We keep hearing from livestock vets and farmers that dosing a whole herd with ordinary syringes is slow and hard on the hand. I'd like us to make a reusable pistol-grip repeating syringe: fill it with 50 ml by drawing up through the needle, then give a set dose at every squeeze. Doses are 1 to 5 ml in 1 ml steps, each within 5%, and changeable with wet gloves on. Reckon on about 4,000 a year. It's a middle-priced tool that people keep for years, so cost matters, but not at the expense of lasting.

It has to take any standard Luer lock needle (ISO 80369-7). With 0.8 bar in the barrel, a squeeze shouldn't need more than 60 N at the middle of the finger grip, and the open grip shouldn't span more than 90 mm there. Someone will squeeze at 150 N with a blocked needle, and nothing may break. Empty, it should weigh under 750 g and drop into a carry case 260 by 180 mm inside. Users want to see how much is left. They must be able to open the barrel by hand for washing, wipe it with alcohol, put it through steam at 134 °C, and replace whatever wears or breaks in contact with the drug.

We're a small instrument maker with a machine shop, a toolroom, sheet cutting, assembly and polishing. Outside we can get castings, forgings, mouldings in plastic or rubber, printed parts, springs, glasswork, heat treatment and plating.

**Design reasoning**

**What the hand and the needle ask for**

Three loads size the syringe. In normal work there is 0.8 bar behind the needle. In misuse there is a 150 N squeeze on a blocked needle. In cleaning there is steam at 134 °C. Accuracy is hardest at the smallest dose: 5% of 1 ml is only 0.05 ml.

**Choosing the bore**

The bore decides length, effort and accuracy together. A 20 mm bore needs a 159 mm stroke for 50 ml, and the barrel grows until the empty syringe is nearly 300 mm long, too long for the case. A 35 mm bore is short, but 1 ml is then 1.04 mm of travel, so 5% is 0.05 mm, and with the same lever the squeeze rises to about 70 N.

I take 26.6 mm. Its area is 556 mm², so 1 ml is 1.8 mm and 5% is 0.09 mm. At 0.8 bar the liquid resists with 44 N. I allow 16 N for a wet, unoiled piston, an estimate, which makes 60 N on the plunger.

**Counting millilitres with teeth**

A friction plate gripping a smooth rod would allow any dose, but it can slip when wet or oiled. Whole-millilitre doses suit a toothed rod: one tooth per millilitre, pitch 1.8 mm. A pawl in the lever pushes the steep flank of a tooth and clicks back over the sloping side.

The rod has to be free for filling, and an engaged pawl would block it. So with the grip open the pawl's tail rests on a ledge of the frame, which holds the nose about 0.6 mm clear of the teeth. When the lever moves, the tail leaves the ledge and a leaf spring lifts the nose in. The teeth are rings, so the rod may turn freely.

There are 53 teeth. The back stop is at 51 ml; one 1 ml squeeze drives out the air and leaves 50. The rear spare tooth blocks the lever when the barrel is empty, so no blank stroke passes for a dose.

**Setting the dose**

A stop screw between the grips would be simple, but the flex of both grips would enter every dose. I stop the pawl itself. A disc around the rod carries a collar with five steps, and the chosen step meets a pad under the pawl's nose. Surplus hand force goes through the disc straight into the frame's neck. The steps are 1.7 mm apart, not 1.8, because the pawl rolls about 0.1 mm on each step.

The disc must not move by accident, since the next animal could get five times its dose. A round-nosed pin in dimples would not do: with a spring of 5.8 N the disc turns at 5.8 × tan 31° × 9.5 = 33 N mm before friction, or 2.4 N at the 28 mm rim, and a knock gives more than that. So the sprung pin has straight sides and enters one of five flat holes, 1.5 mm deep, which locks the disc.

A stud on the pin comes out through a slot in the side of the neck and stands 3.7 mm above the disc's rim. The thumb pushes it toward the nozzle and the disc is free. The spring's 5.8 N grows to 10.7 N on the way; with friction in the bore I expect 10 to 16 N at the thumb. Once the disc has begun to turn the thumb can let go, and the pin drops into the next hole.

**Lever and frame**

The middle of the finger grip is 62 mm from the pivot and the teeth are about 33 mm from it. The return spring gives about 9 N open and 23 N shut. The end of a 5 ml squeeze, pulled square to that 62 mm, then needs 60 × 33/62 + 23 × 47/62 = 49 N, plus friction.

With 150 N at the middle of the finger grip, the rod gets at most 150 × 62/33 = 280 N, which is 5 bar in the barrel. One strut joins the barrel to the pivot. It is 8 mm thick, but at the edge of the pivot boss the half-lap for the lever leaves only 4 mm, about 11 mm deep: 280 × 28/(4 × 11²/6) = 97 MPa, against some 150 MPa at yield for forged brass.

Frame and lever are hot-forged brass CW617N, machined, polished and chromed. A zinc die casting would save machining, but repeated hot steam attacks zinc. Forging asks for one flat parting plane, 4° of draft and round edges. Both pieces are symmetrical about that plane until machining cuts the half-lap at the pivot.

**The barrel as a clamped stack**

The user must see the drug, and clear polycarbonate suffers under repeated steam and alcohol. I use borosilicate tube, 29 mm outside with a 1.2 mm wall. At 5 bar its hoop stress is 0.5 × 26.6/(2 × 1.2) = 5.5 MPa, against the 7 MPa usually allowed for borosilicate 3.3.

A chromed brass sleeve guards the glass. It has four windows and screws into the frame with M32 × 1. Its lip presses nozzle, gasket, glass and gasket together until its end lands on a ledge. Each 1.5 mm silicone gasket has then given 0.3 mm, and hand force cannot crush the glass. At 134 °C brass outgrows glass by about 0.2 mm over the stack, which leaves 0.4 of the gaskets' 0.6 mm squeeze; how much of that repeated steam takes as lasting set is to be tested.

**Nozzle and plunger**

The gap between the Luer cone and the crests of the lock thread is under 1.6 mm, too tight for turning the cone inside it. The threaded collar is therefore a separate ring, silver-brazed on after the cone is turned.

The silicone piston sits between a stainless head and a brass plate. A 3 mm pull rod runs from the head through the hollow toothed rod to a knob. Turning the knob squeezes the rubber outward and takes up wear. Nozzle, head and pull rod are stainless 316, so the drug meets only that, silicone and glass.

**Making 4,000 a year**

Only the two forgings, the piston and the gaskets justify tools of their own. Disc, nozzle, knob, catch pin and stud, screws and rods are turned; the disc's steps and holes are open to an end mill. Rod, pawl and the two pivot screws are stainless 420, hardened because they rub under load. The pawl is laser-cut with its nose and faces finished afterwards. The piston is compression-moulded and the gaskets are stamped from sheet. Two set screws, ISO 4028 M3 × 6 and ISO 4026 M4 × 4, are catalogue parts.

**Putting it together**

1. The dose disc, 27.1 mm long, enters through the 30 mm gap between neck and rear guide. Its dog-point screw follows, then the catch pin from the socket, its stud through the slot in the neck, and spring and plug from the socket.
2. Leaf spring, pawl and pawl screw go into the lever. The lever goes onto the frame with the pivot screw, then the grip spring onto its seats.
3. The rear gasket goes in. Piston, plate and toothed rod are threaded onto the pull rod, passed through from the front, and the knob is added.
4. Nozzle, front gasket and glass drop into the sleeve, which is screwed home over the oiled piston.

**Check against the brief**

- 50 ml, 1 to 5 ml in steps: met; 50 × 1.8 × 556 mm² = 50.0 ml.
- Each dose within 5%: to be tested by weighing. I expect the rod to stop within 0.06 mm, or 3.3% of 1 ml, before bore tolerance. That leaves 1.7%, so the glass must be ordered with its bore within ±0.2 mm.
- Setting with wet gloves: to be tested.
- Luer lock: designed to ISO 80369-7; to be gauged.
- Squeeze under 60 N: 49 N worked, about 53 N expected with friction; to be tested with an unoiled piston.
- Grip span under 90 mm: met, 81 mm at the middle finger.
- 150 N on a blocked needle: strut and glass have margin by the sums above; the whole syringe is to be tested.
- Under 750 g: met, 646 g.
- Case 260 × 180 mm: met with the plunger in, about 229 × 160 mm.
- Seeing what is left: missed at both ends. The scale runs from 5 to 45 ml; full and empty are felt at the stops. Windows of 90 mm would show every millilitre, but they would end 1.4 mm from the sleeve's thread. Before release the windows and scale must still reach far enough to show every millilitre; the rims this leaves at lip and thread, and the thread's hold in the frame, have to be worked out for the 280 N and the push of the squeezed gaskets together. The model still has the shorter windows and scale.
- Opening by hand, replaceable wet parts: met; the sleeve unscrews with about 0.7 N m and frees nozzle, front gasket and glass, and the piston and rear gasket come out once the knob is removed.
- Alcohol and steam: materials chosen for both; repeated cycles to be tested.
- Lasting for years: not shown; the wear of teeth, pawl and brass steps has to be worked out and tested, for a number of squeezes to be asked of the buyer.
- Cost: not costed; parts and tools have to be priced for 4,000 a year before release.

Trade-offs, and hazards still open: the piston wants oil after each wash, since drag roughly triples without it. The space behind the piston breathes along the rod, so barn dust can enter; the neck needs a wiper ring, wider than one tooth, for the rod and a filtered hole for the air, neither yet in the model. The catch adds a movement to each change of dose, and a disc left between two holes is still free to turn; the stud then stands 1.5 mm forward. That can give a wrong dose, so the lever must get a block that holds it until the pin is home. The catch is to be tried by knocking the disc and by setting it in wet gloves. A full syringe has its rod and knob standing about 115 mm behind the guide, exposed to a fall; the rod's bending has to be worked out for a drop height that the buyer has yet to name.

design.py (build123d, millimetres) builds the pieces and their assembly, and ends with product, the parts list, where each made piece names the folder of its shop programs.

FILE: design.py
"""Revolver repeating syringe, 50 ml, 1 to 5 ml a squeeze. It lies on its side, nozzle toward -x, grips toward -y."""
from functools import cache
from math import cos, radians, sin, tan

from build123d import *


# Outlines are lists of (x, y) or (x, y, corner radius); turned profiles are (r, z) likewise, with z toward the knob.
# Places (_X, _Y) count from the middle of the socket's mouth.

# Barrel
ML = 1.8  # piston travel for one millilitre, and the tooth pitch
CAPACITY, DOSES = 50, 5
FILL = CAPACITY + 1  # at the back stop, on a whole tooth; a squeeze of 1 ml drives out the air and leaves the capacity
GLASS_D, GLASS_BORE, GLASS_L, LEAD_IN, RIM_BREAK = 29, 26.6, 103, (0.5, 1), 0.2  # LEAD_IN for the piston: wide, long
GASKET_D, GASKET_BORE, GASKET_T, SQUEEZE = 29.2, 23, 1.5, 0.3
SLEEVE_D, SLEEVE_BORE, SLEEVE_L, LIP_BORE, LIP_T = 32, 29.4, 107.4, 27, 1.2  # it stands past the glass, and bottoms in the socket at the gaskets' squeeze
SLEEVE_PITCH, SLEEVE_THREAD_L, PILOT_D, PILOT_L = 1, 7, 30.8, 4  # M32 x 1; the plain pilot starts it square and clears the tap's lead
WINDOW_W, WINDOW_L, WINDOW_Z, WINDOW_TURN = 12, 76, 48, 58  # four windows
SCALE = range(5, 46)  # the millilitres at which the piston's edge lies in the window
TICK_DEPTH, TICK_FROM, TICK_ARCS = 0.2, 64, (7, 12)  # degrees from a window's middle; short and long ticks
SCALE_UP, PILOT_Z = TICK_FROM - TICK_ARCS[1] / 2, SLEEVE_L - PILOT_L
SLEEVE_OUT = [(LIP_BORE / 2, 0), (SLEEVE_D / 2, 0, 1.2), (SLEEVE_D / 2, PILOT_Z - 0.6), (PILOT_D / 2, PILOT_Z), (PILOT_D / 2, SLEEVE_L, 0.3)]
SLEEVE_IN = [(SLEEVE_BORE / 2, SLEEVE_L), (SLEEVE_BORE / 2, LIP_T), (LIP_BORE / 2, LIP_T)]
GLASS_RIM = [(GLASS_BORE / 2, LEAD_IN[1]), (GLASS_BORE / 2 + LEAD_IN[0], 0), (GLASS_D / 2 - RIM_BREAK, 0), (GLASS_D / 2, RIM_BREAK)]

# Nozzle: male Luer lock to ISO 80369-7
FLANGE_D, FLANGE_T, NOZZLE_BORE, FUNNEL_D = 29.2, 1.4, 2, 5
LUER_TIP, LUER_TAPER, LUER_L = 3.96, 0.06, 8.5
LOCK_D, LOCK_L, LOCK_THREAD, LOCK_CORE, LOCK_PITCH, LOCK_STARTS = 10.5, 9.6, 8, 7, 2.5, 2
LOCK_GROOVE, LOCK_ANGLE = 1.5, 50
SEAT_D, SEAT_L, SEAT_GAP, SEAT_Z = 8.5, 3.5, 0.1, -3.6  # the collar is a brazed-on piece
CONE_Z = SEAT_Z - SEAT_L
TIP_Z = CONE_Z - LUER_L
NOZZLE_OUT = [(LUER_TIP / 2, TIP_Z, 0.2), ((LUER_TIP + LUER_TAPER * LUER_L) / 2, CONE_Z), ((SEAT_D - SEAT_GAP) / 2, CONE_Z, 0.3),
              ((SEAT_D - SEAT_GAP) / 2, SEAT_Z), (LOCK_D / 2 + 0.5, SEAT_Z),
              (LIP_BORE / 2 - 0.1, -FLANGE_T - LIP_T, 0.3), (LIP_BORE / 2 - 0.1, -FLANGE_T), (FLANGE_D / 2, -FLANGE_T), (FLANGE_D / 2, 0)]
LOCK_SEAT = [(SEAT_D / 2, -SEAT_L), (SEAT_D / 2, -0.3), (SEAT_D / 2 + 0.3, 0)]
LOCK_OUT = [(LOCK_D / 2, -LOCK_L, 0.6), (LOCK_D / 2, 0)]

# Plunger
HEAD_D, HEAD_T, HEAD_HUB_D, HEAD_HUB_L, HEAD_BORE, HEAD_BORE_L = 22, 1.5, 6, 8, 3.1, 7  # the head fills the front gasket's bore
PISTON_D, PISTON_BORE, PISTON_L, TENSION = 27.1, 5.8, 10.7, 0.2  # TENSION: how far the knob has squeezed it
BAND_Z, BAND_W = 1.1, 0.9  # only this band bears on the glass, with about 50 N: 5 N of drag with silicone oil, 16 N wet
PLATE_D, PLATE_T, PLATE_BORE = 22, 1.5, 6.5
PULL_D, PULL_L, PULL_PITCH, PULL_THREAD_L = 3, 189, 0.5, 9  # M3
GUIDE_BORE, MOUTH_D, ROD_D, ROD_BORE, ROD_L = 8, 9, 7.9, 3.5, 173  # MOUTH_D: the chamfer that leads the teeth into the disc's bore
TEETH, FIRST_TOOTH = FILL + 2, 36.7  # ring teeth, one a millilitre and a spare at each end; the rear one blocks the lever when the barrel is empty
TOOTH_DEPTH, TOOTH_LAND, TOOTH_ROOT, ROOT_R = 0.8, 0.4, 0.4, 0.2
KNOB_D, KNOB_T, KNOB_L, KNOB_TAP_L, KNOB_DRILL_L = 21.5, 4.5, 11.5, 7.4, 8.6
HEAD_OUT = [(HEAD_D / 2, 0, 0.5), (HEAD_D / 2, HEAD_T), (HEAD_HUB_D / 2, HEAD_T), (HEAD_HUB_D / 2, HEAD_T + HEAD_HUB_L, 0.5)]
PISTON_OUT = [(PISTON_D / 2 - 0.8, 0), (PISTON_D / 2, BAND_Z, 0.8), (PISTON_D / 2, BAND_Z + BAND_W), (PISTON_D / 2 - 0.7, 3.5, 2), (PISTON_D / 2 - 1.2, PISTON_L)]
PLATE_OUT = [(PLATE_D / 2, 0), (PLATE_D / 2, PLATE_T, 0.8)]
ROD_SPIGOT = [(PLATE_BORE / 2 - 0.1, 0.1 - PLATE_T, 0.3), (PLATE_BORE / 2 - 0.1, 0), (ROD_D / 2, 0)]
TOOTH = [(ROD_D / 2, 0), (ROD_D / 2 - TOOTH_DEPTH, 0, ROOT_R), (ROD_D / 2 - TOOTH_DEPTH, TOOTH_ROOT), (ROD_D / 2, ML - TOOTH_LAND)]
KNOB_OUT = [(4, 0, 0.5), (4, 1), (5.8, KNOB_L - KNOB_T, 0.8), (KNOB_D / 2, KNOB_L - KNOB_T, 1.5), (KNOB_D / 2, KNOB_L, 1.5)]

# Dose disc and its detent
DISC_D, DISC_T, DISC_KNURL_L, COLLAR_D = 28, 5, 2.5, 13.5
LOW_STEP, STEP = 8.3, 1.7  # the 5 ml stop, from the disc's front; the pawl rolls 0.1 a step, so the rod stops at whole teeth
NECK_BORE, HUB_D, HUB_L, GROOVE_D, GROOVE_W, SCREW_Z, END_PLAY = 13, 12.9, 12, 10.5, 2.5, -8, 0.2
DOG = (2, 1.5)  # the point of the ISO 4028 M3 screw: across, long
GROOVE_Z = SCREW_Z - DOG[0] / 2 - END_PLAY + GROOVE_W / 2  # the dog point keeps the disc in; the neck takes the pawl's thrust
DETENT_R, DETENT_HOLE, CATCH_D, CATCH_L, PLUG_TAP_L = 9.5, 3.3, 3.6, 1.5, 6  # the pin's straight sides lock the disc in a flat hole, CATCH_D by CATCH_L
PIN_D, PIN_L, PIN_NOSE, PIN_STEM_D, PIN_STEM_L = 3.2, 7.4, 0.4, 1.8, 3
STUD_D, STUD_PITCH, STUD_AT, STUD_TIP, STUD_HEAD_D, STUD_TOP = 2, 0.4, 2, -1.4, 7, 8.2  # M2, across the pin; the head stands above the disc's rim for the thumb
STUD_SLOT, CATCH_DRAW = (4.4, 2.4), 1.7  # slot in the neck: long, wide
DETENT_SPRING = dict(wire=0.5, outer=3, active_coils=12, free_length=12, fitted_length=10)
MARK_R, MARK_GAP, INDEX_L = (10.5, 13), 6, 5  # one to five ticks on the back, opposite each step, read at a line on top of neck and guide
HIGH_STEP = LOW_STEP + (DOSES - 1) * STEP
DISC_OUT = [(HUB_D / 2, -HUB_L, 0.5), (HUB_D / 2, 0), (DISC_D / 2, 0, 0.6), (DISC_D / 2, DISC_T, 0.6), (COLLAR_D / 2, DISC_T, 0.4), (COLLAR_D / 2, HIGH_STEP)]
PIN_OUT = [(PIN_STEM_D / 2, -PIN_STEM_L), (PIN_STEM_D / 2, 0), (PIN_D / 2, 0), (PIN_D / 2, PIN_L, PIN_NOSE)]
STUD_OUT = [(STUD_D / 2, STUD_TIP), (STUD_D / 2, 3.3), (STUD_HEAD_D / 2, 3.3, 0.3), (STUD_HEAD_D / 2, STUD_TOP, 1)]

# Frame. Grips are rows of (x, y, thickness, width).
DRAFT, EDGE_R, STOCK = 4, 1, 1
SOCKET_D, SOCKET_L, NECK_D, NECK_X = 35.5, 13, 25, 31
SOCKET_MOUTH, SOCKET_TAP_L, LEDGE_X, FLOOR_X = 32.4, 7.9, 9.4, 10  # the sleeve lands on the ledge, the rear gasket lies inside it on the floor
GUIDE_D, GUIDE_X, GUIDE_MOUTH = 15, (61, 80), 9.6
PIVOT, BOSS_D, BOSS_T, LAP_D, LAP_GAP = Vector(44, -36.5), 23.4, 12, 24.2, 0.1
BOSS = [(BOSS_D / 2, 0), (BOSS_D / 2 - BOSS_T / 2 * tan(radians(DRAFT)), BOSS_T / 2, EDGE_R)]
WEB_T = 8
STRUT = [(19.5, -5, 1.5), (21.5, -22.5, 3), (37, -34, 1.5), (44, -30, 1.5), (41, -20.5, 1.5), (36, -20, 4), (30, -15, 1.5), (30, -5, 1.5)]
WEB = [(46, -43, 1.5), (54, -51.5, 1.5), (66, -57, 25), (80, -73, 1.5), (81, -69, 1.5), (77, -57, 5), (75.5, -46, 5), (80, -38, 5), (87.5, -34, 1.5), (87, -31, 1.5),
       (79, -28, 8), (78.5, -3, 1.5), (67, -3, 1.5), (72, -21, 1.5), (65, -21, 1.5), (60.5, -37, 1.5), (50, -37, 1.5)]
LEDGE_Y = -22  # tips the pawl clear of the teeth while the grip is open
OPEN_STOP = [(66, LEDGE_Y), (61.5, -38)]  # the lever's head rests on this face
NOTCH = [(60, -7.7), (69.3, -7.7, 2.1), (73.5, LEDGE_Y, 2.1), (*OPEN_STOP[0], 0.5), (*OPEN_STOP[1], 2.1), (56.5, -38, 2.1), (56.5, -20)]
REAR_GRIP = [(98, -29.8, 1.2, 4), (96.5, -30.3, 2.6, 7.5), (92.5, -31.5, 3.6, 10.5), (86.5, -33.5, 4.5, 12.5), (80.5, -37.5, 5.5, 13), (76.5, -43.5, 6, 13.5),
             (75.5, -50, 6.5, 13.5), (77, -58, 6.5, 13.5), (80.5, -67, 7, 13.5), (84, -77, 7, 13.5), (87.5, -87, 7, 13.5), (90, -97, 6.5, 13.5), (91, -107, 6.5, 13.5),
             (92.5, -117, 6, 13.5), (95.5, -126.5, 5.5, 13.5), (102, -134.5, 5, 13.5), (109, -139, 4, 13), (115, -140.3, 3, 10.5), (118, -140.5, 1.5, 5)]
INDEX = [(NECK_X - INDEX_L, NECK_D / 2), (GUIDE_X[1] - 1 - INDEX_L, GUIDE_D / 2)]  # where each index line starts

# Lever, from its pivot
BITE, STOPS = 3.6, (6.4, 9.4, 12.5, 15.8, 19.1)  # degrees until the pawl meets a tooth, and to the steps for 1 to 5 ml
SWING = STOPS[-1]
LEVER_T, SLOT_W, SLOT_FLOOR, HEAD_ANGLE = 11, 3.2, 17, 48
PAWL_AT = Vector(17.5, 19.5)
LEVER_WEB = [(0, 5, 3), (7.5, 14, 4), (14.5, 28.5, 2), (23, 22, 6), (23.3, 12.5, 3), (21, 4.5, 1.5), (8, 2, 3), (-2, -8, 3), (-6, -14, 6), (-20, -23, 20),
             (-25, -34, 1.5), (-28, -33, 1.5), (-23, -22.5, 5), (-18.5, -13.5, 5), (-16, -5, 5), (-17.5, 2.5, 1.5), (-14.5, 2.5, 1.5), (-11, 0.5, 3)]
FINGER_GRIP = [(-47.8, 7.3, 1.2, 4.5), (-46.3, 8.3, 2.4, 8), (-42, 10.7, 3.2, 11), (-34, 12.7, 3.8, 12), (-25.5, 11.3, 4.2, 12), (-18, 5.5, 5, 12), (-15.5, -4, 5.5, 12),
               (-18, -13.5, 5.5, 12), (-22, -22.5, 6, 12), (-26, -31.5, 6, 12), (-29.5, -40.5, 6, 12), (-31.5, -50, 5.5, 12), (-33.5, -60, 5, 12),
               (-37, -70, 5, 12), (-43.5, -78.5, 4, 11.5), (-49, -83.5, 3, 9.5), (-51.5, -85.7, 1.5, 4.5)]
PIVOT_D, PIVOT_SUNK, PIVOT_THREAD, PIVOT_PITCH, RELIEF = 10, 1.2, 6, 0.5, 0.9  # the shoulder is sunk in the frame and takes the side load; M6 x 0.5
PLAY = 0.1  # of the hardened screws' journals in their reamed holes
PIVOT_HEAD_D, PIVOT_HEAD_T, PIVOT_DOME, PIVOT_SLOT = 18, 1.5, 1.8, (1.2, 1.5)  # slot: width, depth
PIVOT_GRIP, PIVOT_RECESS = BOSS_T / 2 - PIVOT_HEAD_T + 0.1, PIVOT_HEAD_D + 0.3
PIVOT_SHANK = [(PIVOT_THREAD / 2 - 0.35, -5.9), (PIVOT_THREAD / 2, -5.55), (PIVOT_THREAD / 2, -PIVOT_SUNK - RELIEF), (PIVOT_THREAD / 2 - 0.35, -PIVOT_SUNK - RELIEF),
               (PIVOT_THREAD / 2 - 0.35, -PIVOT_SUNK), ((PIVOT_D - PLAY) / 2, -PIVOT_SUNK, 0.2), ((PIVOT_D - PLAY) / 2, PIVOT_GRIP),
               (PIVOT_HEAD_D / 2, PIVOT_GRIP), (PIVOT_HEAD_D / 2, PIVOT_GRIP + PIVOT_HEAD_T)]

SPRING_Y, SPRING_X = -80, (21.5, 76.5)
GRIP_SPRING = dict(wire=1.3, outer=16, active_coils=9, free_length=65, fitted_length=SPRING_X[1] - SPRING_X[0])
PEG = [(-7.5, 3), (-3.5, 3, 1.5), (-1.2, 7.7, 0.5), (-0.1, 7.7), (0, 6.5), (2.6, 6, 1), (3, 1)]  # (along, radius) from the spring's end: stalk, taper, shoulder, pilot
PEG_T = 5  # over its two flats
PEG_WEB = [(-6, 0, 1.5), (-0.3, 0, 1.5), (-0.3, 7.7, 1.5), (-6, 10, 1.5)]  # joins the taper to the grip on the side where the grip leans over it

# Pawl, from its screw
PAWL_T, PAWL_HOLE, PAWL_TIP_HOLE, PAWL_THREAD, PAWL_PITCH, PAWL_SLOT = 3, 4, 3, 5, 0.5, (0.8, 1)  # the screw bears in both cheeks: M5 x 0.5 in the near one, its tip in the far one
PAWL_LIFT, IN_TOOTH = 6, (5.2, 4.3, 3.8, 3.7, 4.1, 4.9)  # degrees from the ledge into a tooth's root: at the most, and at BITE and STOPS
NOSE = [(-9, 9, 3), (-11.9, 12.7, 0.2), (-12.1, 11.9, 2), (-12.1, 11.35, 0.8), (-12.55, 10.8, 0.3), (-12.8, 9.9, 6), (-12.8, 8.7, 1)]  # R2 pushes the tooth, R6 lands on the step
PAWL = [*NOSE, (-8, 2, 1.5), (-2, -3.4, 4), (8.3, -5.15, 1), (8.7, -2.5, 1), (2.5, 4, 4)]
PAWL_PIN_L = (LEVER_T + SLOT_W) / 2
PAWL_SCREW_OUT = [((PAWL_TIP_HOLE - PLAY / 2) / 2, -3.7, 0.4), ((PAWL_TIP_HOLE - PLAY / 2) / 2, 0), ((PAWL_HOLE - PLAY) / 2, 0), ((PAWL_HOLE - PLAY) / 2, SLOT_W),
                  (PAWL_THREAD / 2, SLOT_W + 0.5), (PAWL_THREAD / 2, PAWL_PIN_L)]
LEAF_T, LEAF_W, LEAF_R, LEAF_TAB_W, LEAF_HOLE, LEAF_HOLE_L = 0.3, 2.8, 1.25, 1.8, 2.5, 3.4
LEAF_TAB, LEAF_NECK, LEAF_FOOT, LEAF_ARM = 1.3, 0.6, 4.5, 11.5  # straight lengths
LEAF_KNEE, LEAF_BEND, LEAF_PRELOAD = 135, 168.5, 10  # degrees; the free hairpin stands LEAF_PRELOAD more open

# Places along the barrel
DRAWN = 10  # millilitres in the barrel
LEFT = DRAWN * ML + 0.1  # the last dose leaves the head 0.1 short of the nozzle
GLASS_X = FLOOR_X - (GASKET_T - SQUEEZE) - GLASS_L
NOZZLE_X = GLASS_X - (GASKET_T - SQUEEZE)
SLEEVE_X = NOZZLE_X - FLANGE_T - LIP_T
HEAD_X = NOZZLE_X + LEFT
ROD_X = HEAD_X + HEAD_T + PISTON_L - TENSION + PLATE_T
PULL_X = HEAD_X + HEAD_T + HEAD_HUB_L - HEAD_BORE_L
PIN_X = NECK_X + CATCH_L - PIN_L  # the pin rests on the hole's floor
STUD_X = PIN_X + STUD_AT
PLUG_X = PIN_X - DETENT_SPRING["fitted_length"]
SCALE_ZERO = NOZZLE_X + HEAD_T - SLEEVE_X  # the piston's front edge when empty, on the sleeve
LOW = (Align.CENTER, Align.CENTER, Align.MIN)
HIGH = (Align.CENTER, Align.CENTER, Align.MAX)


def outline(corners):
    with BuildLine() as rim:
        FilletPolyline([c[:2] for c in corners], radius=[c[2] if len(c) > 2 else 0 for c in corners], close=True)
    return Face(rim.wire())


def turned(profile, bore=0):
    """A profile, closed along its bore and revolved about z."""
    return Solid.revolve(Plane.XZ * outline([(bore / 2, profile[0][1]), *profile, (bore / 2, profile[-1][1])]), 360, Axis.Z)


def drilled(d, depth):
    """A blind hole with the drill's point, from z = 0 down."""
    return Solid.revolve(Plane.XZ * outline([(0, 0), (d / 2, 0), (d / 2, -depth), (0, -depth - d / 2 / tan(radians(59)))]), 360, Axis.Z)


def forged_round(profile, y=0):
    """The upper half of a round feature whose axis lies along x in the parting."""
    return Pos(0, y) * Solid.revolve(outline([(profile[0][0], 0), *profile, (profile[-1][0], 0)]), 180, Axis.X)


def forged_web(corners, thickness):
    """The upper half of a web, with draft and a round edge."""
    with BuildPart() as web:
        extrude(outline(corners), thickness / 2, dir=(0, 0, 1))
        draft(web.faces().filter_by(Plane.XY, reverse=True), Plane.XY, DRAFT)
        fillet(web.edges().group_by(Axis.Z)[-1], EDGE_R)
    return web.part


def forged_grip(rows):
    """The upper half of a grip: full, oval sections along a curve."""
    path, sections, lean = Edge.make_spline([(x, y) for x, y, *_ in rows]), [], tan(radians(DRAFT))
    for x, y, thick, wide in rows:
        a, b = thick / 2, wide / 2
        side = [(a, 0), (0.9 * a, 0.55 * b), (0.6 * a, 0.9 * b)]
        arch = Edge.make_spline([*side, (0, b), *[(-u, v) for u, v in side[::-1]]], [(-lean, 1), (-lean, -1)])
        along = path.tangent_at((x, y, 0))
        sections.append(Plane((x, y), x_dir=(-along.Y, along.X), z_dir=along) * Wire([arch, Edge.make_line((-a, 0), (a, 0))]))
    return Solid.make_loft(sections)


def forged_peg(x, y, way):
    """The seat of the grip spring; way is the side of the spring."""
    seat = forged_round([(x + way * along, *rest) for along, *rest in PEG], y).split(Plane.XY.offset(PEG_T / 2), Keep.BOTTOM)
    return seat + forged_web([(x + way * along, y + across, r) for along, across, r in PEG_WEB], PEG_T)


def mouth(d):
    """A chamfer of 45 degrees at a hole that runs along z from 0."""
    return Solid.make_cone(d / 2, d / 2 - 1, 1)


def scribed(length):
    """An engraved line along x, from z = 0 down."""
    return Solid.extrude(Plane.YZ * outline([(0, -TICK_DEPTH), (2 * TICK_DEPTH, TICK_DEPTH), (-2 * TICK_DEPTH, TICK_DEPTH)]), (length, 0, 0))


@cache
def frame_forging():
    """The upper half of the frame as forged."""
    r, n, g = SOCKET_D / 2, NECK_D / 2, GUIDE_D / 2
    with BuildPart() as half:
        add(forged_round([(-2.5 * STOCK, 0.5), (-STOCK, r, 1.5), (SOCKET_L, r, 1.5), (SOCKET_L + 0.5, n, 1.5), (NECK_X + STOCK, n, 1.5), (NECK_X + 2 * STOCK, 2)]))
        add(forged_round([(GUIDE_X[0], 3), (GUIDE_X[0] + 0.4, g, 1), (GUIDE_X[1] - 0.4, g, 1), (GUIDE_X[1], 3)]))
        add(forged_web(STRUT, WEB_T))
        add(forged_web(WEB, WEB_T))
        add(Pos(PIVOT) * turned(BOSS))
        add(forged_grip(REAR_GRIP))
        add(forged_peg(SPRING_X[1], SPRING_Y, -1))
    return half.part


@cache
def lever_forging():
    """The upper half of the lever as forged."""
    with BuildPart() as half:
        add(turned(BOSS))
        add(forged_web(LEVER_WEB, LEVER_T))
        add(forged_grip(FINGER_GRIP))
        add(forged_peg(SPRING_X[0] - PIVOT.X, SPRING_Y - PIVOT.Y, 1))
    return half.part


def make_frame():
    with BuildPart() as frame:
        add(frame_forging())
        mirror(about=Plane.XY)
        # Socket, neck and guide, in one line
        split(bisect_by=Plane.YZ)
        with Locations(Plane.YZ):
            Cylinder(SLEEVE_D / 2, SOCKET_TAP_L, align=LOW, mode=Mode.SUBTRACT)
            Cylinder((SLEEVE_D - SLEEVE_PITCH) / 2, LEDGE_X, align=LOW, mode=Mode.SUBTRACT)
            Cylinder(GASKET_D / 2, FLOOR_X, align=LOW, mode=Mode.SUBTRACT)
            Cylinder(NECK_BORE / 2, NECK_X + 3, align=LOW, mode=Mode.SUBTRACT)
            Cylinder(GUIDE_BORE / 2, GUIDE_X[1] + 1, align=LOW, mode=Mode.SUBTRACT)
            add([mouth(SOCKET_MOUTH), Pos(0, 0, GUIDE_X[0]) * mouth(GUIDE_MOUTH)], mode=Mode.SUBTRACT)
            with Locations((0, DETENT_R, FLOOR_X)):  # detent bore, M4 at its mouth
                Cylinder(DETENT_HOLE / 2, NECK_X + 3 - FLOOR_X, align=LOW, mode=Mode.SUBTRACT)
                Cylinder(2, PLUG_TAP_L, align=LOW, mode=Mode.SUBTRACT)
        with BuildSketch(Plane.XY.offset(DETENT_R)), Locations((STUD_X - 0.7, 0)):  # slot for the catch's stud
            SlotOverall(*STUD_SLOT)
        extrude(amount=NECK_D / 2, mode=Mode.SUBTRACT)
        with Locations((NECK_X, 0)):  # the disc's thrust face
            Box(3, DISC_D + 2, DISC_D, align=(Align.MIN, Align.CENTER, Align.CENTER), mode=Mode.SUBTRACT)
        with Locations(Plane((NECK_X + SCREW_Z, 0, 0), z_dir=(0, 1, 0))):  # M3 for the disc's screw
            Cylinder(1.5, NECK_D, align=LOW, mode=Mode.SUBTRACT)
        with Locations(*[Plane(start, x_dir=(1, 0, 0), z_dir=(0, 1, 0)) for start in INDEX]):
            add(scribed(INDEX_L), mode=Mode.SUBTRACT)
        # Ledge, open stop, lap and pivot thread
        extrude(outline(NOTCH), BOSS_T, both=True, mode=Mode.SUBTRACT)
        with Locations(PIVOT):
            Cylinder(LAP_D / 2, BOSS_T, align=LOW, mode=Mode.SUBTRACT)
            Cylinder(PIVOT_D / 2, PIVOT_SUNK, align=HIGH, mode=Mode.SUBTRACT)
            Cylinder(PIVOT_THREAD / 2, 2 * BOSS_T, mode=Mode.SUBTRACT)
    return frame.part


def make_lever():
    a, b = (Vector(p) - PIVOT for p in OPEN_STOP)
    with BuildPart() as lever:
        add(lever_forging())
        mirror(about=Plane.XY)
        # Lap, pivot bore and the recess for the screw's head
        with Locations((0, 0, LAP_GAP)):
            Cylinder(LAP_D / 2, BOSS_T, align=HIGH, mode=Mode.SUBTRACT)
        Cylinder(PIVOT_D / 2, 2 * BOSS_T, mode=Mode.SUBTRACT)
        with Locations((0, 0, BOSS_T / 2 - PIVOT_HEAD_T)):
            Cylinder(PIVOT_RECESS / 2, BOSS_T, align=LOW, mode=Mode.SUBTRACT)
        # Open stop
        split(bisect_by=Plane(a, z_dir=(a - b).rotate(Axis.Z, 90)))
        # Slot for the pawl, seat for the leaf's tab, and the screw's holes
        with Locations(Rot(0, 0, HEAD_ANGLE) * Pos(SLOT_FLOOR, 0)):
            Box(20, 30, SLOT_W, align=(Align.MIN, Align.CENTER, Align.CENTER), mode=Mode.SUBTRACT)
            add(Rot(0, 90, 0) * drilled(LEAF_HOLE, LEAF_HOLE_L), mode=Mode.SUBTRACT)
        with Locations(PAWL_AT):
            Cylinder(PAWL_THREAD / 2, BOSS_T, align=LOW, mode=Mode.SUBTRACT)
            Cylinder(PAWL_TIP_HOLE / 2, BOSS_T, align=HIGH, mode=Mode.SUBTRACT)
    return lever.part


def make_pivot_screw():
    rim = PIVOT_GRIP + PIVOT_HEAD_T
    with BuildPart() as screw:
        add(turned(PIVOT_SHANK))
        with BuildSketch(Plane.XZ):
            with BuildLine():
                TangentArc((0, rim + PIVOT_DOME), (PIVOT_HEAD_D / 2, rim), tangent=(1, 0))
                Polyline((PIVOT_HEAD_D / 2, rim), (0, rim), (0, rim + PIVOT_DOME))
            make_face()
        revolve(axis=Axis.Z)
        with Locations((0, 0, rim + PIVOT_DOME - PIVOT_SLOT[1])):
            Box(PIVOT_SLOT[0], PIVOT_HEAD_D, PIVOT_DOME, align=LOW, mode=Mode.SUBTRACT)
    return screw.part


def make_grip_spring():
    return make_coil(**GRIP_SPRING)


def make_pawl():
    with BuildPart() as pawl:
        with BuildSketch():
            add(outline(PAWL))
            Circle(PAWL_HOLE / 2, mode=Mode.SUBTRACT)
        extrude(amount=PAWL_T / 2, both=True)
    return pawl.part


def make_pawl_screw():
    with BuildPart() as screw:
        add(turned(PAWL_SCREW_OUT))
        with Locations((0, 0, PAWL_PIN_L)):
            Box(PAWL_SLOT[0], PAWL_THREAD, PAWL_SLOT[1], align=HIGH, mode=Mode.SUBTRACT)
    return screw.part


def make_pawl_spring():
    """A hairpin leaf. Its foot lies on z = 0 along x, and its hooked tab bears on both walls of a hole in the lever, so that it cannot tip."""
    r = LEAF_R + LEAF_T / 2
    with BuildPart() as leaf:
        with BuildSketch(Plane.XZ):
            with BuildLine():
                foot = Line((0, LEAF_T / 2), (LEAF_FOOT, LEAF_T / 2))
                knee = JernArc(foot @ 0, (-1, 0), r, LEAF_KNEE)
                PolarLine(knee @ 1, LEAF_TAB, 180 + LEAF_KNEE)
                pin = JernArc(foot @ 1, foot % 1, r, LEAF_BEND)
                PolarLine(pin @ 1, LEAF_ARM, LEAF_BEND)
                offset(amount=LEAF_T / 2, kind=Kind.INTERSECTION)
            make_face()
        extrude(amount=LEAF_W / 2, both=True)
        with Locations(*[(LEAF_NECK, side * (LEAF_TAB_W + LEAF_W) / 2, 1) for side in (1, -1)]):
            Box(5, LEAF_W, 5, align=(Align.MAX, Align.CENTER, Align.MAX), mode=Mode.SUBTRACT)
    return leaf.part


def make_dose_disc():
    """The 5 ml step lies toward +x, the smaller doses follow round z."""
    share = 360 / DOSES
    with BuildPart() as disc:
        add(turned(DISC_OUT, GUIDE_BORE))
        with BuildSketch(Plane.XY.offset(GROOVE_Z)):
            Circle(HUB_D)
            Circle(GROOVE_D / 2, mode=Mode.SUBTRACT)
        extrude(amount=GROOVE_W / 2, both=True, mode=Mode.SUBTRACT)
        add(Pos(0, 0, -HUB_L) * mouth(MOUTH_D), mode=Mode.SUBTRACT)
        for k in range(DOSES):
            with Locations(Pos(0, 0, LOW_STEP + k * STEP) * Rot(0, 0, (k - 0.5) * share)):
                add(Solid.make_cylinder(COLLAR_D, DOSES * STEP, angle=share), mode=Mode.SUBTRACT)
            with PolarLocations(MARK_R[0], DOSES - k, 180 + k * share - (DOSES - k - 1) * MARK_GAP / 2, (DOSES - k) * MARK_GAP):
                add(Pos(0, 0, DISC_T) * scribed(MARK_R[1] - MARK_R[0]), mode=Mode.SUBTRACT)
        with PolarLocations(DETENT_R, DOSES, -90):  # the pin lies a quarter turn from the pawl
            Cylinder(CATCH_D / 2, CATCH_L, align=LOW, mode=Mode.SUBTRACT)
    return disc.part


def make_detent_pin():
    with BuildPart() as pin:
        add(turned(PIN_OUT))
        with Locations((0, 0, STUD_AT)):  # M2 for the stud
            Cylinder(STUD_D / 2, 2 * PIN_D, rotation=(0, 90, 0), mode=Mode.SUBTRACT)
    return pin.part


def make_catch_stud():
    with BuildPart() as stud:
        add(turned(STUD_OUT))
        with Locations((0, 0, STUD_TOP)):
            Box(PAWL_SLOT[0], STUD_HEAD_D, PAWL_SLOT[1], align=HIGH, mode=Mode.SUBTRACT)
    return stud.part


def make_detent_spring():
    return make_coil(**DETENT_SPRING)


def make_sleeve():
    r = SLEEVE_D / 2
    with BuildPart() as sleeve:
        with BuildSketch(Plane.XZ):
            add(outline(SLEEVE_OUT + SLEEVE_IN))
        revolve(axis=Axis.Z)
        for side in (Plane.YZ, Plane.XZ):
            with BuildSketch(side), Locations((0, WINDOW_Z)):
                SlotOverall(WINDOW_L, WINDOW_W, rotation=90)
            extrude(amount=SLEEVE_D, both=True, mode=Mode.SUBTRACT)
        # The scale: a tick each millilitre, a long one each fifth
        vee = Rot(0, 0, TICK_FROM) * Plane.XZ.location * outline([(r - TICK_DEPTH, 0), (r + TICK_DEPTH, 2 * TICK_DEPTH), (r + TICK_DEPTH, -2 * TICK_DEPTH)])
        ticks = [Solid.revolve(vee, arc, -Axis.Z) for arc in TICK_ARCS]
        add([Pos(0, 0, SCALE_ZERO + k * ML) * ticks[k % 5 == 0] for k in SCALE], mode=Mode.SUBTRACT)
    return sleeve.part


def make_ring(outside, inside, length):
    with BuildPart() as ring:
        Cylinder(outside / 2, length, align=LOW)
        Hole(inside / 2)
    return ring.part


def make_coil(wire, outer, fitted_length, **_):
    return make_ring(outer, outer - 2 * wire, fitted_length)


def make_glass():
    with BuildPart() as glass:
        with BuildSketch(Plane.XZ):
            add(outline(GLASS_RIM + [(r, GLASS_L - z) for r, z in GLASS_RIM[::-1]]))
        revolve(axis=Axis.Z)
    return glass.part


def make_gasket():
    return make_ring(GASKET_D, GASKET_BORE, GASKET_T)


def make_nozzle():
    with BuildPart() as nozzle:
        add(turned(NOZZLE_OUT, NOZZLE_BORE))
        Cone(0, FUNNEL_D / 2, FUNNEL_D / 2, align=HIGH, mode=Mode.SUBTRACT)
    return nozzle.part


def make_lock_collar():
    lead, depth = LOCK_STARTS * LOCK_PITCH, (LOCK_THREAD - LOCK_CORE) / 2 + 0.1
    r, a, b = LOCK_THREAD / 2, LOCK_GROOVE / 2, LOCK_GROOVE / 2 + depth * tan(radians(LOCK_ANGLE / 2))
    section = Plane.XZ * outline([(r, -a), (r, a), (r - depth, b), (r - depth, -b)])
    groove = Solid.sweep(section, Edge.make_helix(lead, lead, r), is_frenet=True)
    with BuildPart() as collar:
        add(turned(LOCK_OUT, LOCK_CORE))
        for k in range(1, 4):
            with PolarLocations(0, LOCK_STARTS):
                add(Pos(0, 0, -k * lead) * groove, mode=Mode.SUBTRACT)
        add(turned(LOCK_SEAT), mode=Mode.SUBTRACT)
    return collar.part


def make_piston_head():
    with BuildPart() as head:
        add(turned(HEAD_OUT))
        with Locations((0, 0, HEAD_T + HEAD_HUB_L)):
            add(drilled(HEAD_BORE, HEAD_BORE_L), mode=Mode.SUBTRACT)
    return head.part


def make_pull_rod():
    with BuildPart() as rod:
        Cylinder(PULL_D / 2, PULL_L, align=LOW)
        chamfer(rod.edges().sort_by(Axis.Z)[-1], 0.5)
    return rod.part


def make_piston():
    with BuildPart() as piston:
        add(turned(PISTON_OUT, PISTON_BORE))
    return piston.part


def make_piston_plate():
    with BuildPart() as plate:
        add(turned(PLATE_OUT, PLATE_BORE))
    return plate.part


def make_toothed_rod():
    with BuildPart() as rod:
        add(turned([*ROD_SPIGOT, (ROD_D / 2, ROD_L - 0.3), (ROD_D / 2 - 0.3, ROD_L)], ROD_BORE))
        with BuildSketch(Plane.XZ), Locations(*[(0, FIRST_TOOTH + k * ML) for k in range(TEETH)]):
            add(outline(TOOTH))
        revolve(axis=Axis.Z, mode=Mode.SUBTRACT)
    return rod.part


def make_knob():
    with BuildPart() as knob:
        add(turned(KNOB_OUT))
        add(Rot(180, 0, 0) * drilled(PULL_D - PULL_PITCH, KNOB_DRILL_L), mode=Mode.SUBTRACT)
        Cylinder(PULL_D / 2, KNOB_TAP_L, align=LOW, mode=Mode.SUBTRACT)
    return knob.part


def make_set_screw(d, length, dog=None):
    """ISO 4026, or ISO 4028 with a dog point, from its top face down."""
    with BuildPart() as screw:
        Cylinder(d / 2, length - (dog[1] if dog else 0), align=HIGH)
        chamfer(screw.edges().sort_by(Axis.Z)[0], 0.12 * d)
        if dog:
            Cylinder(dog[0] / 2, length, align=HIGH)
        with BuildSketch():
            RegularPolygon(d / 4, 6, major_radius=False)
        extrude(amount=-d / 2, mode=Mode.SUBTRACT)
    return screw.part


Z = SOCKET_D / 2  # the barrel's axis above the floor


def on_axis(x, turn=0, y=0):
    """A turned piece on the barrel's axis; turn takes its +x from straight up toward the grips."""
    return Pos(x, y, Z) * Rot(turn, 0, 0) * Plane((0, 0, 0), x_dir=(0, 0, 1), z_dir=(1, 0, 0)).location


if __name__ == "__main__":
    pivot = Pos(PIVOT.X, PIVOT.Y, Z)
    leaf = pivot * Rot(0, 0, HEAD_ANGLE) * Plane((SLOT_FLOOR, -0.7, 0), x_dir=(0, -1, 0), z_dir=(1, 0, 0)).location
    assembly = Compound(children=[
        Pos(0, 0, Z) * make_frame(),  # Frame-1
        pivot * make_lever(),  # Lever-1
        pivot * make_pivot_screw(),  # Pivot screw-1
        on_axis(SPRING_X[0], 0, SPRING_Y) * make_grip_spring(),  # Grip spring-1
        pivot * Pos(PAWL_AT) * make_pawl(),  # Pawl-1
        pivot * Pos(PAWL_AT) * Pos(0, 0, -SLOT_W / 2) * make_pawl_screw(),  # Pawl screw-1
        leaf * make_pawl_spring(),  # Pawl spring-1
        on_axis(NECK_X, 90) * make_dose_disc(),  # Dose disc-1
        Pos(NECK_X + SCREW_Z, GROOVE_D / 2 + 6.25, Z) * Rot(-90, 0, 0) * make_set_screw(3, 6, DOG),  # Disc screw-1
        Pos(0, 0, DETENT_R) * on_axis(PIN_X) * make_detent_pin(),  # Detent pin-1
        Pos(STUD_X, 0, Z + DETENT_R) * make_catch_stud(),  # Catch stud-1
        Pos(0, 0, DETENT_R) * on_axis(PLUG_X) * make_detent_spring(),  # Detent spring-1
        Pos(PLUG_X - 4, 0, Z + DETENT_R) * Rot(0, -90, 0) * make_set_screw(4, 4),  # Detent plug-1
        on_axis(SLEEVE_X, WINDOW_TURN - 90) * make_sleeve(),  # Sleeve-1
        on_axis(GLASS_X) * make_glass(),  # Glass barrel-1
        on_axis(NOZZLE_X - SQUEEZE / 2) * make_gasket(),  # Front gasket-1
        on_axis(FLOOR_X - GASKET_T + SQUEEZE / 2) * make_gasket(),  # Rear gasket-1
        on_axis(NOZZLE_X) * make_nozzle(),  # Nozzle-1
        on_axis(NOZZLE_X + SEAT_Z) * make_lock_collar(),  # Lock collar-1
        on_axis(HEAD_X) * make_piston_head(),  # Piston head-1
        on_axis(PULL_X) * make_pull_rod(),  # Pull rod-1
        on_axis(HEAD_X + HEAD_T - TENSION / 2) * make_piston(),  # Piston-1
        on_axis(ROD_X - PLATE_T) * make_piston_plate(),  # Piston plate-1
        on_axis(ROD_X) * make_toothed_rod(),  # Toothed rod-1
        on_axis(ROD_X + ROD_L) * make_knob(),  # Knob-1
    ])

    def made(folder, material, finish, **more):
        return {"folder": folder, "material": material, "finish": finish, **more}

    def thread(male, d, pitch, start, end):
        return {"male": male, "d": d, "pitch": pitch, "from": start, "to": end}

    def stroke(ml, left):
        push = [{"move": {"squeeze": angle, "pawl": -lift, "plunger": (left + ml - k - DRAWN) * ML}, "seconds": 0.2, "steady": True}
                for k, angle, lift in zip(range(ml + 1), (BITE, *STOPS), IN_TOOTH)]
        return [*push, {"move": {"squeeze": STOPS[ml - 1] - 2, "pawl": -0.3}, "seconds": 0.1}, {"move": {"squeeze": 0, "pawl": 0}, "seconds": 0.4}]

    def set_dose(angle, seconds):
        return [{"move": {"detent": -CATCH_DRAW}, "seconds": 0.2}, {"move": {"dose": angle}, "seconds": seconds}, {"move": {"detent": 0}, "seconds": 0.1}]

    def act(name, joint, curve, grip, at, hold, by):
        return {"act": name, "joint": joint, "from": curve[0][0], "to": curve[-1][0], "grip": grip, "at": at, "hold": hold, "by": by, "curve": curve, "source": "worked"}

    def needle(name, curve):
        return {"act": name, "mate": "luer female lock", "from": 0, "to": 180, "hold": "Sleeve-1", "by": ["needle hub on the Luer cone"], "curve": curve, "source": "usual for a Luer lock"}

    X, ALONG_HEAD = [1, 0, 0], [cos(radians(HEAD_ANGLE)), sin(radians(HEAD_ANGLE)), 0]
    BACK, DOSE = FLOOR_X - ROD_X, DOSES * ML  # plunger travels
    SEATED, OFF = 2 * SQUEEZE / SLEEVE_PITCH * 360, (SLEEVE_X + PILOT_Z) / SLEEVE_PITCH * 360  # the sleeve's turn
    CLICKS = [[angle - past, round(-6 - 11 * angle / SWING + drag, 1)] for angle in [*STOPS[-2::-1], BITE] for past, drag in ((0, 0.4), (0.1, 0))]  # the pawl drops off each tooth
    DRAG, KNOB_RIM = ["Piston-1", "Glass barrel-1"], [ROD_X + ROD_L + KNOB_L - KNOB_T / 2, 0, Z + KNOB_D / 2]
    BY_LEVER = "Lever-1", [PIVOT.X - 36, PIVOT.Y - 50, Z], "Frame-1"
    BY_SLEEVE = "Sleeve-1", [-8, 0, Z + SLEEVE_D / 2], "Frame-1", [["Rear gasket-1", "Glass barrel-1"], ["Sleeve-1", "Frame-1"]]
    product = {
        "name": "Revolver repeating syringe, 50 ml",
        "yearly": 4000,
        "stands": False,
        "pieces": {
            "Frame": made("frame", "brass CW617N", "chrome", threads=[thread(False, SLEEVE_D, SLEEVE_PITCH, [0, 0, 0], [SOCKET_TAP_L, 0, 0]),
                                                                      thread(False, PIVOT_THREAD, PIVOT_PITCH, [PIVOT.X, PIVOT.Y, -PIVOT_SUNK], [PIVOT.X, PIVOT.Y, -BOSS_T / 2])]),
            "Lever": made("lever", "brass CW617N", "chrome", threads=[thread(False, PAWL_THREAD, PAWL_PITCH, [PAWL_AT.X, PAWL_AT.Y, SLOT_W / 2], [PAWL_AT.X, PAWL_AT.Y, LEVER_T / 2])]),
            "Pivot screw": made("pivot_screw", "stainless steel 420", "polished stainless steel", threads=[thread(True, PIVOT_THREAD, PIVOT_PITCH, [0, 0, -PIVOT_SUNK - RELIEF], [0, 0, PIVOT_SHANK[0][1]])]),
            "Grip spring": made("grip_spring", "stainless spring steel 301", "stainless steel", flexible=True),
            "Pawl": made("pawl", "stainless steel 420", "stainless steel"),
            "Pawl screw": made("pawl_screw", "stainless steel 420", "stainless steel", threads=[thread(True, PAWL_THREAD, PAWL_PITCH, [0, 0, SLOT_W], [0, 0, PAWL_PIN_L])]),
            "Pawl spring": made("pawl_spring", "stainless spring steel 301", "stainless steel", flexible=True),
            "Dose disc": made("dose_disc", "brass C360", "chrome"),
            "Disc screw": {"bought": "ISO4028 M3x6", "material": "stainless steel 304", "finish": "stainless steel", "threads": [thread(True, 3, 0.5, [0, 0, 0], [0, 0, DOG[1] - 6])]},
            "Detent pin": made("detent_pin", "stainless steel 303", "stainless steel", threads=[thread(False, STUD_D, STUD_PITCH, [-PIN_D / 2, 0, STUD_AT], [PIN_D / 2, 0, STUD_AT])]),
            "Catch stud": made("catch_stud", "stainless steel 303", "stainless steel", threads=[thread(True, STUD_D, STUD_PITCH, [0, 0, STUD_TIP], [0, 0, PIN_D / 2])]),
            "Detent spring": made("detent_spring", "stainless steel 304", "stainless steel"),
            "Detent plug": {"bought": "ISO4026 M4x4", "material": "stainless steel 304", "finish": "stainless steel"},
            "Sleeve": made("sleeve", "brass C360", "chrome", threads=[thread(True, SLEEVE_D, SLEEVE_PITCH, [0, 0, PILOT_Z - SLEEVE_THREAD_L], [0, 0, PILOT_Z])]),
            "Glass barrel": made("glass_barrel", "borosilicate glass 3.3", "clear"),
            "Front gasket": made("gasket", "silicone", "white rubber"),
            "Rear gasket": made("gasket", "silicone", "white rubber"),
            "Nozzle": made("nozzle", "stainless steel 316", "polished stainless steel"),
            "Lock collar": made("lock_collar", "stainless steel 316", "polished stainless steel"),
            "Piston head": made("piston_head", "stainless steel 316", "stainless steel"),
            "Pull rod": made("pull_rod", "stainless steel 316", "stainless steel", threads=[thread(True, PULL_D, PULL_PITCH, [0, 0, PULL_L - PULL_THREAD_L], [0, 0, PULL_L])]),
            "Piston": made("piston", "silicone", "#b0304a rubber"),
            "Piston plate": made("piston_plate", "brass C360", "chrome"),
            "Toothed rod": made("toothed_rod", "stainless steel 420", "polished stainless steel"),
            "Knob": made("knob", "brass C360", "chrome", threads=[thread(False, PULL_D, PULL_PITCH, [0, 0, 0], [0, 0, KNOB_TAP_L])]),
        },
        "bodies": {
            "frame": ["Frame-1"],
            "lever": ["Lever-1", "Pawl screw-1", "Pawl spring-1"],
            "pawl": ["Pawl-1"],
            "disc": ["Dose disc-1"],
            "detent": ["Detent pin-1", "Catch stud-1"],
            "barrel": ["Sleeve-1", "Glass barrel-1", "Front gasket-1", "Nozzle-1", "Lock collar-1"],  # glass, gasket and nozzle lie loose in the sleeve once it is off
            "plunger": ["Toothed rod-1", "Piston plate-1", "Piston-1"],
            "pull rod": ["Pull rod-1", "Piston head-1"],
            "knob": ["Knob-1"],
        },
        "joins": [
            ["Lock collar-1", "Nozzle-1", "solder"], ["Piston head-1", "Pull rod-1", "solder"],  # silver-brazed by torch, then pickled and passivated
            # Threadlocker of medium strength, for 150 C: a key or driver undoes it for service
            ["Disc screw-1", "Frame-1", "glue"], ["Detent plug-1", "Frame-1", "glue"], ["Pivot screw-1", "Frame-1", "glue"], ["Pawl screw-1", "Lever-1", "glue"],
            ["Catch stud-1", "Detent pin-1", "glue"],
        ],
        "joints": [
            {"name": "squeeze", "type": "hinge", "on": "frame", "moves": "lever", "at": [*pivot.position], "axis": [0, 0, 1], "range": [0, SWING]},
            {"name": "pawl", "type": "hinge", "on": "lever", "moves": "pawl", "at": [*(pivot.position + PAWL_AT)], "axis": [0, 0, 1], "range": [-PAWL_LIFT, 0]},
            {"name": "plunger", "type": "slide", "on": "frame", "moves": "plunger", "at": [NECK_X, 0, Z], "axis": X, "range": [-LEFT, BACK], "holds_by": DRAG},
            {"name": "dose", "type": "hinge", "on": "frame", "moves": "disc", "at": [NECK_X, 0, Z], "axis": X, "holds_by": ["Detent pin-1", "Dose disc-1"]},
            {"name": "detent", "type": "slide", "on": "frame", "moves": "detent", "at": [PIN_X, 0, Z + DETENT_R], "axis": X, "range": [-CATCH_DRAW, 0]},
            {"name": "tension", "type": "screw", "on": "pull rod", "moves": "knob", "at": [ROD_X + ROD_L, 0, Z], "axis": [-1, 0, 0], "pitch": PULL_PITCH, "range": [-10 * 360, 360],
             "comes_out": True, "holds_by": ["Knob-1", "Toothed rod-1"]},
            {"name": "draw", "type": "slide", "on": "plunger", "moves": "pull rod", "at": [PULL_X, 0, Z], "axis": X, "range": [-TENSION, PULL_PITCH]},
            {"name": "barrel", "type": "screw", "on": "frame", "moves": "barrel", "at": [0, 0, Z], "axis": [-1, 0, 0], "pitch": SLEEVE_PITCH, "range": [0, OFF], "comes_out": True},
        ],
        "stops": [
            {"joint": "squeeze", "at": 0, "between": ["Lever-1", "Frame-1"]},
            {"joint": "squeeze", "at": SWING, "between": ["Pawl-1", "Dose disc-1"]},  # at 5 ml; the other steps stop it sooner, at STOPS
            {"joint": "plunger", "at": -LEFT, "between": ["Piston head-1", "Nozzle-1"]},
            {"joint": "plunger", "at": BACK, "between": ["Piston plate-1", "Frame-1"]},
            {"joint": "barrel", "at": 0, "between": ["Sleeve-1", "Frame-1"]},
        ],
        "followers": [
            {"joint": "pawl", "between": ["Pawl-1", "Frame-1", "Toothed rod-1"], "toward": -1},  # on the ledge while the grip is open, else on the teeth
            {"joint": "plunger", "between": ["Toothed rod-1", "Pawl-1"], "pushed": True},
            {"joint": "draw", "between": ["Knob-1", "Toothed rod-1"], "toward": -1},
            {"joint": "detent", "between": ["Detent pin-1", "Dose disc-1"], "toward": 1},
        ],
        "springs": [
            {"copy": "Grip spring-1", "from": ["frame", [SPRING_X[1], SPRING_Y, Z]], "to": ["lever", [SPRING_X[0], SPRING_Y, Z]]},
            {"copy": "Detent spring-1", "from": ["frame", [PLUG_X, 0, Z + DETENT_R]], "to": ["detent", [PIN_X, 0, Z + DETENT_R]]},
            {"copy": "Pawl spring-1", "from": ["lever", [*(leaf * Pos(0, 0, -3.2)).position]], "to": ["pawl", [*(leaf * Pos(-6.6, 0, 5.2)).position]]},
        ],
        "order": [
            {"put": ["Frame-1"]},
            {"put": ["Dose disc-1"], "path": [[HUB_L + 0.5, 0, 0], [0, 40, 0]]},
            {"put": ["Disc screw-1"], "from": [0, 1, 0], "travel": 15},
            {"put": ["Detent pin-1"], "from": [-1, 0, 0], "travel": 40},
            {"put": ["Catch stud-1"], "from": [0, 0, 1], "travel": 15},
            {"put": ["Detent spring-1"], "from": [-1, 0, 0], "travel": 30},
            {"put": ["Detent plug-1"], "from": [-1, 0, 0], "travel": 20},
            {"group": "lever", "steps": [
                {"put": ["Lever-1"]},
                {"put": ["Pawl spring-1"], "from": ALONG_HEAD, "travel": 25},
                {"put": ["Pawl-1"], "from": ALONG_HEAD, "travel": 25},
                {"put": ["Pawl screw-1"], "from": [0, 0, 1], "travel": 15}]},
            {"put": ["@lever"], "from": [0, 0, 1], "travel": 30},
            {"put": ["Pivot screw-1"], "from": [0, 0, 1], "travel": 20},
            {"put": ["Grip spring-1"], "from": [0, 0, 1], "travel": 25},  # squeezed short, and let onto its pegs
            {"put": ["Rear gasket-1"], "from": [-1, 0, 0], "travel": 15},
            {"group": "plunger", "steps": [
                {"put": ["Pull rod-1"]},
                {"put": ["Piston head-1"], "from": [-1, 0, 0], "travel": 12},
                {"put": ["Piston-1"], "from": X, "travel": 195},
                {"put": ["Piston plate-1"], "from": X, "travel": 190},
                {"put": ["Toothed rod-1"], "from": X, "travel": 190}]},
            {"put": ["@plunger"], "from": [-1, 0, 0], "travel": 120},
            {"put": ["Knob-1"], "from": X, "travel": 12},  # left slack until the barrel is on
            {"group": "nozzle", "steps": [{"put": ["Nozzle-1"]}, {"put": ["Lock collar-1"], "from": [-1, 0, 0], "travel": 15}]},
            {"group": "barrel", "steps": [
                {"put": ["Sleeve-1"]},
                {"put": ["@nozzle"], "from": X, "travel": 125},
                {"put": ["Front gasket-1"], "from": X, "travel": 110},
                {"put": ["Glass barrel-1"], "from": X, "travel": 110}]},
            {"put": ["@barrel"], "from": [-1, 0, 0], "travel": 95},
        ],
        "show": [{"move": {"plunger": BACK}, "seconds": 1.1}, *set_dose(360 / DOSES, 0.3), *stroke(1, CAPACITY),
                 *set_dose(360, 0.8), *stroke(DOSES, CAPACITY - DOSES), *stroke(DOSES, CAPACITY - 2 * DOSES)],
        "spec": {
            "grams": 646,
            "mates": [["Nozzle-1", "luer male lock"]],
            "wetted": ["Nozzle-1", "Front gasket-1", "Glass barrel-1", "Piston-1", "Piston head-1"],
            "meets": ["water", "ethanol", "autoclave"],
            "range_c": [0, 134],
            "work": [{"drive": "squeeze", "by": "hand", "out": "plunger", "travel": DOSE, "newtons": 60}],
            "flows": [{"of": "water", "bar": 3, "in": [NOZZLE_X + 5, 0, Z], "out": [NOZZLE_X + TIP_Z + 1, 0, Z], "bore": NOZZLE_BORE}],
            "loads": [{"joint": "squeeze", "newtons": 150}, {"in": "Glass barrel-1", "bar": 5}],
            "acts": [
                act("screw the barrel home", "barrel", [[OFF, 20], [SEATED, 20], [5, 500], [0, 900]], *BY_SLEEVE),
                act("tension the piston", "tension", [[0, 40], [180, 80]], "Knob-1", KNOB_RIM, "Toothed rod-1", [["Piston-1", "Piston plate-1"], ["Knob-1", "Toothed rod-1"]]),
                needle("luer lock", [[0, 2], [130, 5], [180, 100]]),
                act("syringe plunger, fill", "plunger", [[-LEFT, 18], [2 - LEFT, 14], [BACK, 14]], "Knob-1", KNOB_RIM, "Sleeve-1", [DRAG, "suction"]),
                act("syringe plunger, expel the air", "plunger", [[BACK, 12], [BACK - 0.5, 8], [BACK - ML, 8]], "Knob-1", KNOB_RIM, "Sleeve-1", [DRAG]),
                act("draw the catch", "detent", [[0, 10], [-CATCH_DRAW, 16]], "Catch stud-1", [STUD_X + STUD_HEAD_D / 2, 0, Z + DETENT_R + 6.4],
                    "Frame-1", ["Detent spring-1", ["Detent pin-1", "Frame-1"]]),
                act("turn the disc, set the dose", "dose", [[0, 25], [70, 25], [360 / DOSES, 0]], "Dose disc-1", [NECK_X + DISC_T / 2, 0, Z + DISC_D / 2],
                    "Frame-1", ["Detent spring-1", ["Detent pin-1", "Dose disc-1"]]),
                act("squeeze a dose", "squeeze", [[0, 7], [BITE, 10], [BITE + 0.5, 45], [SWING, 53]], *BY_LEVER, ["Grip spring-1", "Pawl spring-1", DRAG, "back pressure"]),
                act("let the grip open", "squeeze", [[SWING, -17], *CLICKS, [0, -6]], *BY_LEVER, ["Grip spring-1", "Pawl spring-1"]),
                needle("luer lock, off", [[0, 70], [20, 5], [180, 2]]),
                act("unscrew the barrel", "barrel", [[0, 700], [5, 450], [SEATED, 20], [OFF, 20]], *BY_SLEEVE),
            ],
        },
    }
